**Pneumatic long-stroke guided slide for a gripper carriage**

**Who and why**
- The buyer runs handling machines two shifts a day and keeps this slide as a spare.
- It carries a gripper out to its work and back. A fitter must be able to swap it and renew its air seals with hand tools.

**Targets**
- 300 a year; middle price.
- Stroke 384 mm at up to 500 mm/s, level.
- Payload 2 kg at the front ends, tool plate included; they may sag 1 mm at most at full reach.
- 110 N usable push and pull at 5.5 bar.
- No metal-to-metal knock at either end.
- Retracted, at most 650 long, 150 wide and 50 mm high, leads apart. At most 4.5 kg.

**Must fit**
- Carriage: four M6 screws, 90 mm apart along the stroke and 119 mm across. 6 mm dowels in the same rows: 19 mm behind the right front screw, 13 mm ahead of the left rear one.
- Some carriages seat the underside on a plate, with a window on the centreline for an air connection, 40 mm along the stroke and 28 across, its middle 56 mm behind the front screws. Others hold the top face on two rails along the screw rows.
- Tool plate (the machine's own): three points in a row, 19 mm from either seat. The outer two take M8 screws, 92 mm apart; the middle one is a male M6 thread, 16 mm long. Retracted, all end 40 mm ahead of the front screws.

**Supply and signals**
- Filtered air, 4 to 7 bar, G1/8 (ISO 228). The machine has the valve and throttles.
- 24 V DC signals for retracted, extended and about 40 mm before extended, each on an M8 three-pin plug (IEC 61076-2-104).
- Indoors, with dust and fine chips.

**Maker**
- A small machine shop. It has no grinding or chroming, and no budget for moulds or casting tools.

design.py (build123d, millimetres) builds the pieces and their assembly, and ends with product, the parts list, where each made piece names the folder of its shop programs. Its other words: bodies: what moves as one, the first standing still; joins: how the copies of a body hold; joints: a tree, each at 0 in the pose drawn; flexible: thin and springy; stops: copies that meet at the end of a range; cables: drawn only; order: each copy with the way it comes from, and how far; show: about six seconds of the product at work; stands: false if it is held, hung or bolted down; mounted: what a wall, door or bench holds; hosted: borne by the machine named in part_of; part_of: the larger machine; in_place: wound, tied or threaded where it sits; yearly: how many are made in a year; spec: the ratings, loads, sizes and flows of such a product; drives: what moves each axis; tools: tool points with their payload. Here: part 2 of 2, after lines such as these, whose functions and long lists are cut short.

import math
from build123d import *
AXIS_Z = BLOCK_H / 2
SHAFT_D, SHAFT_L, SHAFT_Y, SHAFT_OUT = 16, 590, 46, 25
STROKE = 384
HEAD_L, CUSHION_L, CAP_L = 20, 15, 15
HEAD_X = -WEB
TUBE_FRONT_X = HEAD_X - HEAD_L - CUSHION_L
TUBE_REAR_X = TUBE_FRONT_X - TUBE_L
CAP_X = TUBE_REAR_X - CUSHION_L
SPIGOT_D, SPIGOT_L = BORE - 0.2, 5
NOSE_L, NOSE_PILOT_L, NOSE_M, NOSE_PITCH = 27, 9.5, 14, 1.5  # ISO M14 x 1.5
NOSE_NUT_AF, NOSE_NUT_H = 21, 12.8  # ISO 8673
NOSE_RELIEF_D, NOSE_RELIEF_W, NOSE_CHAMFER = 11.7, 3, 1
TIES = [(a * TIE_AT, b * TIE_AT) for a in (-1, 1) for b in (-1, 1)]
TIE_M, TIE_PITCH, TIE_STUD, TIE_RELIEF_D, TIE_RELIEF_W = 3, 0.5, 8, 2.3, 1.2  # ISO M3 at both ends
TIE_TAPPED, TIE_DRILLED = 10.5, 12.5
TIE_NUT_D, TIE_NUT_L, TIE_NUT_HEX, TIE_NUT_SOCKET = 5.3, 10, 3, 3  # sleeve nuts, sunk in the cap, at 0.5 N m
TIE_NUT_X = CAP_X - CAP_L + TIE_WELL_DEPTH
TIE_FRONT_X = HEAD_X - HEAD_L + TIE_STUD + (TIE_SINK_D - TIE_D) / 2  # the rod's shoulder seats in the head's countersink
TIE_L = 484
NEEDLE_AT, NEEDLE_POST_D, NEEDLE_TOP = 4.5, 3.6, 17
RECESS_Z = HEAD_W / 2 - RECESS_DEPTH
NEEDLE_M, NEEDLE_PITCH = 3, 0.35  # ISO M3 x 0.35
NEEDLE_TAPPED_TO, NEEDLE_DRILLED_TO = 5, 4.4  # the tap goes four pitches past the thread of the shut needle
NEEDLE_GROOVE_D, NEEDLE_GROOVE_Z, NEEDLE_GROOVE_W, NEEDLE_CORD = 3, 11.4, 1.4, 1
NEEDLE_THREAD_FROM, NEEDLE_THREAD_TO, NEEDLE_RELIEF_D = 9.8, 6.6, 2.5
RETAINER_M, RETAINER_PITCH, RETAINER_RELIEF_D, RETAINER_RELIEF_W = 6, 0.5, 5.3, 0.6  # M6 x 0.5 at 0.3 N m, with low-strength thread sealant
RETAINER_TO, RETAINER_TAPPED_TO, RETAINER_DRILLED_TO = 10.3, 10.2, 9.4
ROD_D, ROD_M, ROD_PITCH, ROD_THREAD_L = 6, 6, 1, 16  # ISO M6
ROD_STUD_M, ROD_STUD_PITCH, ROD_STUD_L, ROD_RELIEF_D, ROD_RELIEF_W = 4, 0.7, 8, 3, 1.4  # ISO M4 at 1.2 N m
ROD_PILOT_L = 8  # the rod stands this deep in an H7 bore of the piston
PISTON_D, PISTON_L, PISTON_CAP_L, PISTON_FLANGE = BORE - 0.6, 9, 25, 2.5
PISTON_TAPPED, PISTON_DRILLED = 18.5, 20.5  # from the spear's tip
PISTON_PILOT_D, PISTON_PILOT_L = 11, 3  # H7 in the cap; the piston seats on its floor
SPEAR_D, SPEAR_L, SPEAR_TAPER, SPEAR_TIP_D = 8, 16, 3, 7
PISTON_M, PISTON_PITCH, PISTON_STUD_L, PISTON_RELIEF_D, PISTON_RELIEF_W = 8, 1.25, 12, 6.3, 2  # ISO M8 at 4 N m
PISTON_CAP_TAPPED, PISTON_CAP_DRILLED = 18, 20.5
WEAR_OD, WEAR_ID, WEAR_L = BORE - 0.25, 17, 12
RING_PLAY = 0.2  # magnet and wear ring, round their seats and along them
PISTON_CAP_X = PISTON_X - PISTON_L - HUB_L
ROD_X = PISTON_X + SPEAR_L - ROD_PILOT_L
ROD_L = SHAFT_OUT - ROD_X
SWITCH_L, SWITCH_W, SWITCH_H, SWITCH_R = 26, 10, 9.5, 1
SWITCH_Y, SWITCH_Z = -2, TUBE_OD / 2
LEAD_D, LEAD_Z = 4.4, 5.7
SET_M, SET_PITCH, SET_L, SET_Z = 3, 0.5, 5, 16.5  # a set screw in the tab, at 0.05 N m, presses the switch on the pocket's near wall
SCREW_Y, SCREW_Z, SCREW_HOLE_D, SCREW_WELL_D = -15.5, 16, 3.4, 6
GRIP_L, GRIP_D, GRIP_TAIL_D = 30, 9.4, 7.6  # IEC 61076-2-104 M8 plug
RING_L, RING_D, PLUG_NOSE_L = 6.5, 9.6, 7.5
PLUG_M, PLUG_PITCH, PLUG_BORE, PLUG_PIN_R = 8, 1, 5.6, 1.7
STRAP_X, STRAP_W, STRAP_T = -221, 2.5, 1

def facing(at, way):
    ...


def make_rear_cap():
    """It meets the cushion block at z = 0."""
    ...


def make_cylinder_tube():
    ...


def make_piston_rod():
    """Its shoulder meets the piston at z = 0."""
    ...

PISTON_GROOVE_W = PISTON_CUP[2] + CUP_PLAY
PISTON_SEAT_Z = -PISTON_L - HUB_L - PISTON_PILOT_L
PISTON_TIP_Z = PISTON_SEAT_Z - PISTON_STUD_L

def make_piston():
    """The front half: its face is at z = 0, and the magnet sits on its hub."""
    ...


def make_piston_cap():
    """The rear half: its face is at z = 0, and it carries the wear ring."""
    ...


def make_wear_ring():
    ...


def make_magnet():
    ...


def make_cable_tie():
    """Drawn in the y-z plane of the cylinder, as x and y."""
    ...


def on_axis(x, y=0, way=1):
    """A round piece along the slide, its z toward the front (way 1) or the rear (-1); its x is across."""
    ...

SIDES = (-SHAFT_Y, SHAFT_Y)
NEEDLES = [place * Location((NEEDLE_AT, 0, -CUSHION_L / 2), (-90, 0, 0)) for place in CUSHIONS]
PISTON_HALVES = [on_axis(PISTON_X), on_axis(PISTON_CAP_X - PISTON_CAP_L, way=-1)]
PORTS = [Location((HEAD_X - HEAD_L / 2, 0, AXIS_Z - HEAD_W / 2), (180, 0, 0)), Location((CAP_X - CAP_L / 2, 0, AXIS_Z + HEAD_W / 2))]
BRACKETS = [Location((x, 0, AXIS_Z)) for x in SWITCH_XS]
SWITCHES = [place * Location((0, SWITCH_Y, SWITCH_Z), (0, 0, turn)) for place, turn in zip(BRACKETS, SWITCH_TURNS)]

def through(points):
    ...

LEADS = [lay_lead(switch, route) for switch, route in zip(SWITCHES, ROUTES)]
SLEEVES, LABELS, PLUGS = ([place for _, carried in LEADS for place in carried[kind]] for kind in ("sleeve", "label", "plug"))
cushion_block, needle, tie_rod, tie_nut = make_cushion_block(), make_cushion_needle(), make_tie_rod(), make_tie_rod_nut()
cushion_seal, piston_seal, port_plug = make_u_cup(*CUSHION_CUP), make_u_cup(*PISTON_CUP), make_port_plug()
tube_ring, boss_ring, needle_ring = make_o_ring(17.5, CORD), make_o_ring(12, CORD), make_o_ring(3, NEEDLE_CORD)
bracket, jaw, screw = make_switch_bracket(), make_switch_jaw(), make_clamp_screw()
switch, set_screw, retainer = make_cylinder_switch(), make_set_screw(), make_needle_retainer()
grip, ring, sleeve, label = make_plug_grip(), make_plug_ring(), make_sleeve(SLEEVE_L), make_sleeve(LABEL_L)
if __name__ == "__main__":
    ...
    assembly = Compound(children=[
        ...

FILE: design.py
        *[place * Pos(Z=NEEDLE_GROOVE_Z + NEEDLE_GROOVE_W / 2) * needle_ring for place in NEEDLES],  # Needle O-ring
        *[place * retainer for place in NEEDLES],  # Needle retainer
        on_axis(TUBE_REAR_X) * make_cylinder_tube(),  # Cylinder tube-1
        on_axis(CAP_X) * make_rear_cap(),  # Rear cap-1
        *[on_axis(TIE_FRONT_X) * Pos(x, y) * tie_rod for x, y in TIES],  # Tie rod
        *[on_axis(TIE_NUT_X) * Pos(x, y) * Rot(X=180) * tie_nut for x, y in TIES],  # Tie rod nut
        *[place * port_plug for place in PORTS],  # Port plug
        on_axis(ROD_X) * make_piston_rod(),  # Piston rod-1
        PISTON_HALVES[0] * make_piston(),  # Piston-1
        PISTON_HALVES[1] * make_piston_cap(),  # Piston cap-1
        *[place * Pos(Z=-PISTON_FLANGE - PISTON_GROOVE_W) * piston_seal for place in PISTON_HALVES],  # Piston seal
        on_axis(PISTON_CAP_X) * make_magnet(),  # Magnet-1
        on_axis(PISTON_CAP_X - RING_PLAY - WEAR_L) * make_wear_ring(),  # Wear ring-1
        *[place * bracket for place in BRACKETS],  # Switch bracket
        *[place * jaw for place in BRACKETS],  # Switch jaw
        *[place * Pos(0, SCREW_Y, SCREW_Z) * screw for place in BRACKETS],  # Clamp screw
        *[place * switch for place in SWITCHES],  # Cylinder switch
        *[place * Location(facing((0, SWITCH_Y + SWITCH_W / 2 + SET_L, SET_Z), (0, 1, 0))) * set_screw for place in BRACKETS],  # Set screw
        *[place * grip for place in PLUGS],  # Plug grip
        *[place * Pos(Z=GRIP_L) * ring for place in PLUGS],  # Plug ring
        *[place * sleeve for place in SLEEVES],  # Marker sleeve
        *[place * label for place in LABELS],  # Lead label
        on_axis(STRAP_X) * make_cable_tie(),  # Cable tie-1
    ])


def copies(name, *numbers):
    return [f"{name}-{k}" for k in numbers]


def put(names, way, travel):
    return {"put": names, "from": way, "travel": travel}


def travel_to(x, seconds):
    """One stroke of the slide."""
    return {"move": {"stroke": x, "near guide": x, "far guide": x}, "seconds": seconds}  # only the host's plate takes the shafts along


def thread(male, d, pitch, start, end):
    return {"male": male, "d": d, "pitch": pitch, "from": start, "to": end}


FRONT, REAR, ABOVE, BELOW, NEAR, FAR = [1, 0, 0], [-1, 0, 0], [0, 0, 1], [0, 0, -1], [0, -1, 0], [0, 1, 0]
TWO, THREE, FOUR, SIX = (range(1, n + 1) for n in (2, 3, 4, 6))
ALUMINIUM, ANODISED = "aluminium 6061-T6", "satin aluminium"
CORDSET = "lead 3 x 0.25 mm2 with moulded plug M8 A, 3 pins, straight, 60 V, 3 A"
SWITCH = "magnetic cylinder switch with lamp, PNP, 10 to 30 V DC, 100 mA, short-circuit proof, IP67, with its lead and M8 plug"


def cushion_steps(k, tube_side, needle_side):
    return [{"group": f"needle {k}", "steps": [{"put": [f"Cushion needle-{k}"]}, put([f"Needle O-ring-{k}"], [-v for v in needle_side], 12)]},
            {"group": f"cushion {k}", "steps": [{"put": [f"Cushion block-{k}"]}, put([f"Cushion seal-{k}"], tube_side, 10), put([f"Tube O-ring-{k}"], tube_side, 10),
                                               put([f"Head O-ring-{k}"], [-v for v in tube_side], 10), put([f"@needle {k}"], needle_side, 15),
                                               put([f"Needle retainer-{k}"], needle_side, 10)]}]


product = {
    "name": "Long-stroke pneumatic guided slide",
    "yearly": 300,
    "part_of": "gripper carriage of a handling machine",
    "stands": False,
    "mounted": ["Block-1"],
    "pieces": {
        "Block": {"folder": "block", "material": ALUMINIUM, "finish": ANODISED},
        "Guide shaft": {"folder": "guide_shaft", "material": "hardened shaft steel", "finish": "polished steel"},
        "Stop collar": {"folder": "stop_collar", "material": "free-cutting steel 11SMnPb30", "finish": "blackened steel"},
        "Stop pad": {"folder": "stop_pad", "material": "rubber", "finish": "#2f8f68 rubber"},  # urethane sheet, 90 Shore A
        "Front head": {"folder": "front_head", "material": ALUMINIUM, "finish": ANODISED,
                       "threads": [thread(True, NOSE_M, NOSE_PITCH, [0, 0, NOSE_L], [0, 0, NOSE_PILOT_L + NOSE_RELIEF_W]),
                                   *[thread(False, TIE_M, TIE_PITCH, [x, y, -HEAD_L], [x, y, TIE_TAPPED - HEAD_L]) for x, y in TIES]]},
        "Cushion block": {"folder": "cushion_block", "material": ALUMINIUM, "finish": ANODISED,
                          "threads": [thread(False, NEEDLE_M, NEEDLE_PITCH, *[[NEEDLE_AT, y, -CUSHION_L / 2] for y in (RETAINER_DRILLED_TO, NEEDLE_TAPPED_TO)]),
                                      thread(False, RETAINER_M, RETAINER_PITCH, *[[NEEDLE_AT, y, -CUSHION_L / 2] for y in (RECESS_Z, RETAINER_TAPPED_TO)])]},
        "Rear cap": {"folder": "rear_cap", "material": ALUMINIUM, "finish": ANODISED},
        "Cylinder tube": {"folder": "cylinder_tube", "material": "stainless steel 304", "finish": "brushed stainless steel"},
        "Tie rod": {"folder": "tie_rod", "material": "steel C45", "finish": "blackened steel",
                    "threads": [thread(True, TIE_M, TIE_PITCH, [0, 0, end], [0, 0, end + way * (TIE_STUD - TIE_RELIEF_W)]) for end, way in ((0, -1), (-TIE_L, 1))]},
        "Tie rod nut": {"folder": "tie_rod_nut", "material": "free-cutting steel 11SMnPb30", "finish": "blackened steel",
                        "threads": [thread(False, TIE_M, TIE_PITCH, [0, 0, 0], [0, 0, TIE_NUT_L - TIE_NUT_SOCKET - 0.5])]},
        "Cushion needle": {"folder": "cushion_needle", "material": "stainless steel 303", "finish": "stainless steel",
                           "threads": [thread(True, NEEDLE_M, NEEDLE_PITCH, [0, 0, NEEDLE_THREAD_TO], [0, 0, NEEDLE_THREAD_FROM])]},
        "Needle retainer": {"folder": "needle_retainer", "material": "stainless steel 303", "finish": "stainless steel",
                            "threads": [thread(True, RETAINER_M, RETAINER_PITCH, [0, 0, RETAINER_TO], [0, 0, RECESS_Z - RETAINER_RELIEF_W])]},
        "Piston rod": {"folder": "piston_rod", "material": "steel C45", "finish": "chrome",  # the bar is sold hard chromed
                       "threads": [thread(True, ROD_STUD_M, ROD_STUD_PITCH, [0, 0, -ROD_STUD_L], [0, 0, -ROD_RELIEF_W]), thread(True, ROD_M, ROD_PITCH, [0, 0, ROD_L], [0, 0, ROD_L - ROD_THREAD_L])]},
        "Piston": {"folder": "piston", "material": ALUMINIUM, "finish": "aluminium",
                   "threads": [thread(False, ROD_STUD_M, ROD_STUD_PITCH, [0, 0, SPEAR_L - ROD_PILOT_L], [0, 0, SPEAR_L - PISTON_TAPPED]),
                               thread(True, PISTON_M, PISTON_PITCH, [0, 0, PISTON_TIP_Z], [0, 0, PISTON_SEAT_Z - PISTON_RELIEF_W])]},
        "Piston cap": {"folder": "piston_cap", "material": ALUMINIUM, "finish": "aluminium",
                       "threads": [thread(False, PISTON_M, PISTON_PITCH, [0, 0, PISTON_PILOT_L - PISTON_CAP_L], [0, 0, PISTON_CAP_TAPPED - PISTON_CAP_L])]},
        "Wear ring": {"folder": "wear_ring", "material": "acetal (POM)", "finish": "white plastic"},
        "Switch bracket": {"folder": "switch_bracket", "material": ALUMINIUM, "finish": "#8c9090 paint"},
        "Switch jaw": {"folder": "switch_jaw", "material": "alloy steel 42CrMo4", "finish": "zinc steel"},
        "Cylinder switch": {"bought": SWITCH, "material": "PC", "finish": "#8a2420 plastic", "grams": 4},
        "Set screw": {"bought": "ISO4026 M3x5", "finish": "blackened steel"},
        "Head pin": {"bought": "ISO2338 4x10"},
        "Guide bush": {"bought": "flanged composite bush 16 x 18 x 17, flange 24", "material": "mild steel strip with sintered bronze and PTFE lining", "finish": "tin-plated steel", "grams": 8.3},
        "Shaft wiper": {"bought": "press-in shaft wiper 16 x 25 x 3, nitrile on a steel ring", "material": "rubber NBR", "finish": "black rubber", "grams": 1},
        "Circlip": {"bought": "shaft circlip DIN 471 16 x 1, groove 15.2 x 1.1", "material": "spring steel", "finish": "blackened spring steel", "grams": 0.76, "flexible": True},
        "Nose nut": {"bought": "fine-thread hexagon nut ISO 8673 M14 x 1.5", "material": "mild steel", "finish": "zinc steel", "grams": 23,  # 20 N m
                     "threads": [thread(False, NOSE_M, NOSE_PITCH, [0, 0, 0], [0, 0, NOSE_NUT_H])]},
        "Rod bush": {"bought": "wrapped composite bush 6 x 8 x 10", "material": "mild steel strip with sintered bronze and PTFE lining", "finish": "tin-plated steel", "grams": 1.65},
        "Rod seal": {"bought": "pneumatic U-cup rod seal with wiper lip 6 x 10 x 3, nitrile, 16 bar", "material": "rubber NBR", "finish": "black rubber", "grams": 0.2},
        "Piston seal": {"bought": "pneumatic U-cup piston seal 14 x 20 x 3, nitrile, 16 bar", "material": "rubber NBR", "finish": "black rubber", "grams": 0.5},
        "Cushion seal": {"bought": "pneumatic U-cup cushion seal 8 x 11 x 2.5, nitrile, 16 bar", "material": "rubber NBR", "finish": "black rubber", "grams": 0.1},
        "Tube O-ring": {"bought": "ORING 17.5x1.5", "material": "rubber NBR"},
        "Head O-ring": {"bought": "ORING 12x1.5", "material": "rubber NBR"},
        "Needle O-ring": {"bought": "ORING 3x1", "material": "rubber NBR"},
        "Magnet": {"bought": "ring magnet 19 x 12 x 4, magnetised along, bonded neodymium", "material": "neodymium magnet", "finish": "dark grey", "grams": 4},
        "Port plug": {"bought": "push-in shipping plug for G1/8", "material": "LDPE", "finish": "#e3cc10 plastic", "grams": 0.4},
        "Clamp screw": {"bought": "ISO4762 M3x14", "finish": "blackened steel"},
        "Plug grip": {"bought": CORDSET, "material": "PVC", "finish": "#d6ae0c plastic", "grams": 2.5},
        "Plug ring": {"bought": CORDSET, "material": "brass, nickel plated", "finish": "nickel", "grams": 3,  # the ring turns on the grip
                      "hosted": True,  # it screws into the host's socket
                      "threads": [thread(True, PLUG_M, PLUG_PITCH, [0, 0, RING_L + PLUG_NOSE_L], [0, 0, RING_L + 1])]},
        "Marker sleeve": {"bought": "wrap-round cable marker sleeve 42 long", "material": "polyolefin", "finish": "white plastic", "grams": 0.3, "flexible": True},
        "Lead label": {"bought": "wrap-round cable label 56 long", "material": "PVC", "finish": "#c4c7cc plastic", "grams": 0.3, "flexible": True},
        "Cable tie": {"bought": "cable tie 2.5 x 200, nylon, 80 N", "material": "pa66", "finish": "natural white nylon", "grams": 0.55, "flexible": True},
    },
    # One axis: in use the host's tool plate makes one body of rod and shafts. It is not supplied, so they stand as three
    "bodies": {
        "frame": ["Block-1"],
        "piston and rod": ["Piston rod-1", "Piston-1", "Piston cap-1", "Magnet-1", "Wear ring-1", *copies("Piston seal", *TWO)],
        "near shaft": ["Guide shaft-1", *copies("Stop pad", 1, 2, 3), *copies("Stop collar", 1, 2, 3), *copies("Circlip", 1, 2)],
        "far shaft": ["Guide shaft-2", *copies("Stop pad", 4, 5, 6), *copies("Stop collar", 4, 5, 6), *copies("Circlip", 3, 4)],
    },
    "joins": [
        *[[name, "Block-1", "press"] for name in copies("Guide bush", *FOUR) + copies("Shaft wiper", *FOUR)],
        *[[f"Stop pad-{k}", f"Guide shaft-{1 if k <= 3 else 2}", "press"] for k in SIX],
        ["Head pin-1", "Front head-1", "press"], ["Rod bush-1", "Front head-1", "press"], ["Port plug-1", "Front head-1", "press"], ["Port plug-2", "Rear cap-1", "press"],
        # locking compound in these threads, against the blows at the stroke's ends
        ["Piston rod-1", "Piston-1", "glue"], ["Piston cap-1", "Piston-1", "glue"], ["Nose nut-1", "Front head-1", "glue"],
        ["Cable tie-1", "Tie rod-1", "tie"], ["Cable tie-1", "Marker sleeve-4", "tie"],
    ],
    # the range is that between the pads; without the plate all three also turn, and the piston goes OVERTRAVEL further each way
    "joints": [{"name": name, "type": "slide", "on": "frame", "moves": body, "at": [0, y, AXIS_Z], "axis": FRONT, "range": [0, STROKE]}
               for name, body, y in (("stroke", "piston and rod", 0), ("near guide", "near shaft", -SHAFT_Y), ("far guide", "far shaft", SHAFT_Y))],
    "stops": [{"joint": joint, "at": at, "between": [f"Stop pad-{k}", "Block-1"]}
              for joint, at, k in (("near guide", 0, 2), ("near guide", STROKE, 1), ("far guide", 0, 5), ("far guide", STROKE, 4))],
    # 173 N out and 157 N back at 5.5 bar; 220 N out and 200 N back at 7 bar; friction takes up to 46 N of that.
    # Without air nothing holds the load, and the pads pinch against the block: the host guards both.
    "drives": [{"joint": "stroke", "by": ["Cylinder tube-1", "Piston-1"], "rated": 157, "peak": 200, "speed": 500, "brake": False}],
    "tools": [{"on": "Piston rod-1", "at": [SHAFT_OUT, 0, AXIS_Z], "payload_kg": 2}],  # the host's plate puts its weight on the shafts
    # Air: 4 to 7 bar, filtered, from the host's 5/2 valve through a meter-out throttle at each G1/8 port; the rear port extends.
    # One rail: the host's 24 V DC, fused there, 100 mA at most for each switch. There is no motor, brake, fan or stop button: the host's stop dumps the air.
    # Switch 1 (retracted), 2 (nearly extended) and 3 (extended) each reach an input of the host's controller by their own 3 x 0.25 mm2 lead
    # and M8 plug: pin 1 brown +24 V, pin 3 blue 0 V, pin 4 black signal. The leads stand still, and pass no joint.
    "cables": [{"d": LEAD_D, "finish": "#44464a rubber", "through": through(points)} for points, _ in LEADS],
    "order": [
        {"put": ["Block-1"]},
        put(copies("Guide bush", 1, 3), FRONT, 30), put(copies("Guide bush", 2, 4), REAR, 30),
        put(copies("Shaft wiper", 1, 3), FRONT, 10), put(copies("Shaft wiper", 2, 4), REAR, 10),
        {"group": "piston cap", "steps": [{"put": ["Piston cap-1"]}, put(["Wear ring-1"], FRONT, 20)]},
        {"group": "piston", "steps": [{"put": ["Piston-1"]}, put(["Magnet-1"], REAR, 25), put(["@piston cap"], REAR, 20), put(["Piston seal-1"], FRONT, 30), put(["Piston seal-2"], REAR, 30)]},
        *cushion_steps(1, REAR, BELOW), *cushion_steps(2, FRONT, ABOVE),
        *[{"group": f"switch {k}", "steps": [{"put": [f"Switch bracket-{k}"]}, put([f"Cylinder switch-{k}"], BELOW, 20), put([f"Set screw-{k}"], FAR, 10)]} for k in THREE],
        # The tie rods go in first, led by their tips, and then line up the cushion blocks and the cap.
        # The piston rod comes from the front, so that its thread and flats never pass the seal.
        {"group": "cylinder", "steps": [
            {"put": ["Front head-1"]}, put(["Head pin-1"], FRONT, 30), put(["Rod bush-1"], FRONT, 20), put(["Rod seal-1"], FRONT, 10),
            put(copies("Tie rod", *FOUR), REAR, 15), put(["@cushion 1"], REAR, 485), put(["Piston rod-1"], FRONT, 460), put(["@piston"], REAR, 100),
            put(["Cylinder tube-1"], REAR, 470), put(["@cushion 2"], REAR, 40), put(["Rear cap-1"], REAR, 20), put(copies("Tie rod nut", *FOUR), REAR, 15),
            put(["Port plug-1"], BELOW, 10), put(["Port plug-2"], ABOVE, 10),
            *[put([f"@switch {k}"], ABOVE, 25) for k in THREE], put(copies("Switch jaw", *THREE), NEAR, 12), put(copies("Clamp screw", *THREE), ABOVE, 20)]},
        put(["@cylinder"], REAR, 160), put(["Nose nut-1"], FRONT, 70),
        put(copies("Guide shaft", *TWO), REAR, 160),
        put(copies("Stop pad", 2, 5), FRONT, 30), put(copies("Stop collar", 2, 5), FRONT, 30), put(copies("Stop pad", 3, 6), FRONT, 30), put(copies("Stop collar", 3, 6), FRONT, 30),
        put(copies("Circlip", 2, 4), FRONT, 20),
        put(copies("Stop pad", 1, 4), REAR, 65), put(copies("Stop collar", 1, 4), REAR, 65), put(copies("Circlip", 1, 3), REAR, 60),
        # plugs and labels come on the switches' leads
        *[put([f"Plug grip-{k}", f"Plug ring-{k}"], ABOVE, 50) for k in (3, 2, 1)],
        {"put": copies("Marker sleeve", *SIX) + copies("Lead label", *THREE), "in_place": "wound"},
        {"put": ["Cable tie-1"], "in_place": "tied"},
    ],
    "show": [travel_to(STROKE, 1.5), {"light": True, "seconds": 0.5}, travel_to(0, 1.5), travel_to(STROKE, 1.2), travel_to(0, 1.2)],
    "spec": {
        "grams": 3600,
        "size": [SHAFT_L, None, None],
        "volts": 24,
        "mates": [["Rear cap-1", "G1/8"], ["Front head-1", "G1/8"], ["Block-1", "M6"], ["Piston rod-1", "M6"], ["Guide shaft-1", "M8"], ["Guide shaft-2", "M8"]],
        "loads": [{"in": "Cylinder tube-1", "bar": 7}, *[{"on": f"Guide shaft-{k}", "newtons": 10, "way": BELOW, "at": [SHAFT_OUT, y, AXIS_Z]} for k, y in zip(TWO, SIDES)]],
        "work": [{"drive": "stroke", "by": "fluid", "out": "stroke", "travel": STROKE, "newtons": 110, "rated": 157}],
        # from each port to its side of the piston
        "flows": [{"of": "air", "bar": 7, "in": [CAP_X - CAP_L / 2, 0, AXIS_Z + 6], "out": [TUBE_REAR_X + SPIGOT_L + 1, 0, AXIS_Z + 7]},
                  {"of": "air", "bar": 7, "in": [HEAD_X - HEAD_L / 2, 0, AXIS_Z - 6], "out": [TUBE_FRONT_X - SPIGOT_L - 20, 0, AXIS_Z + 7]}],
    },
}
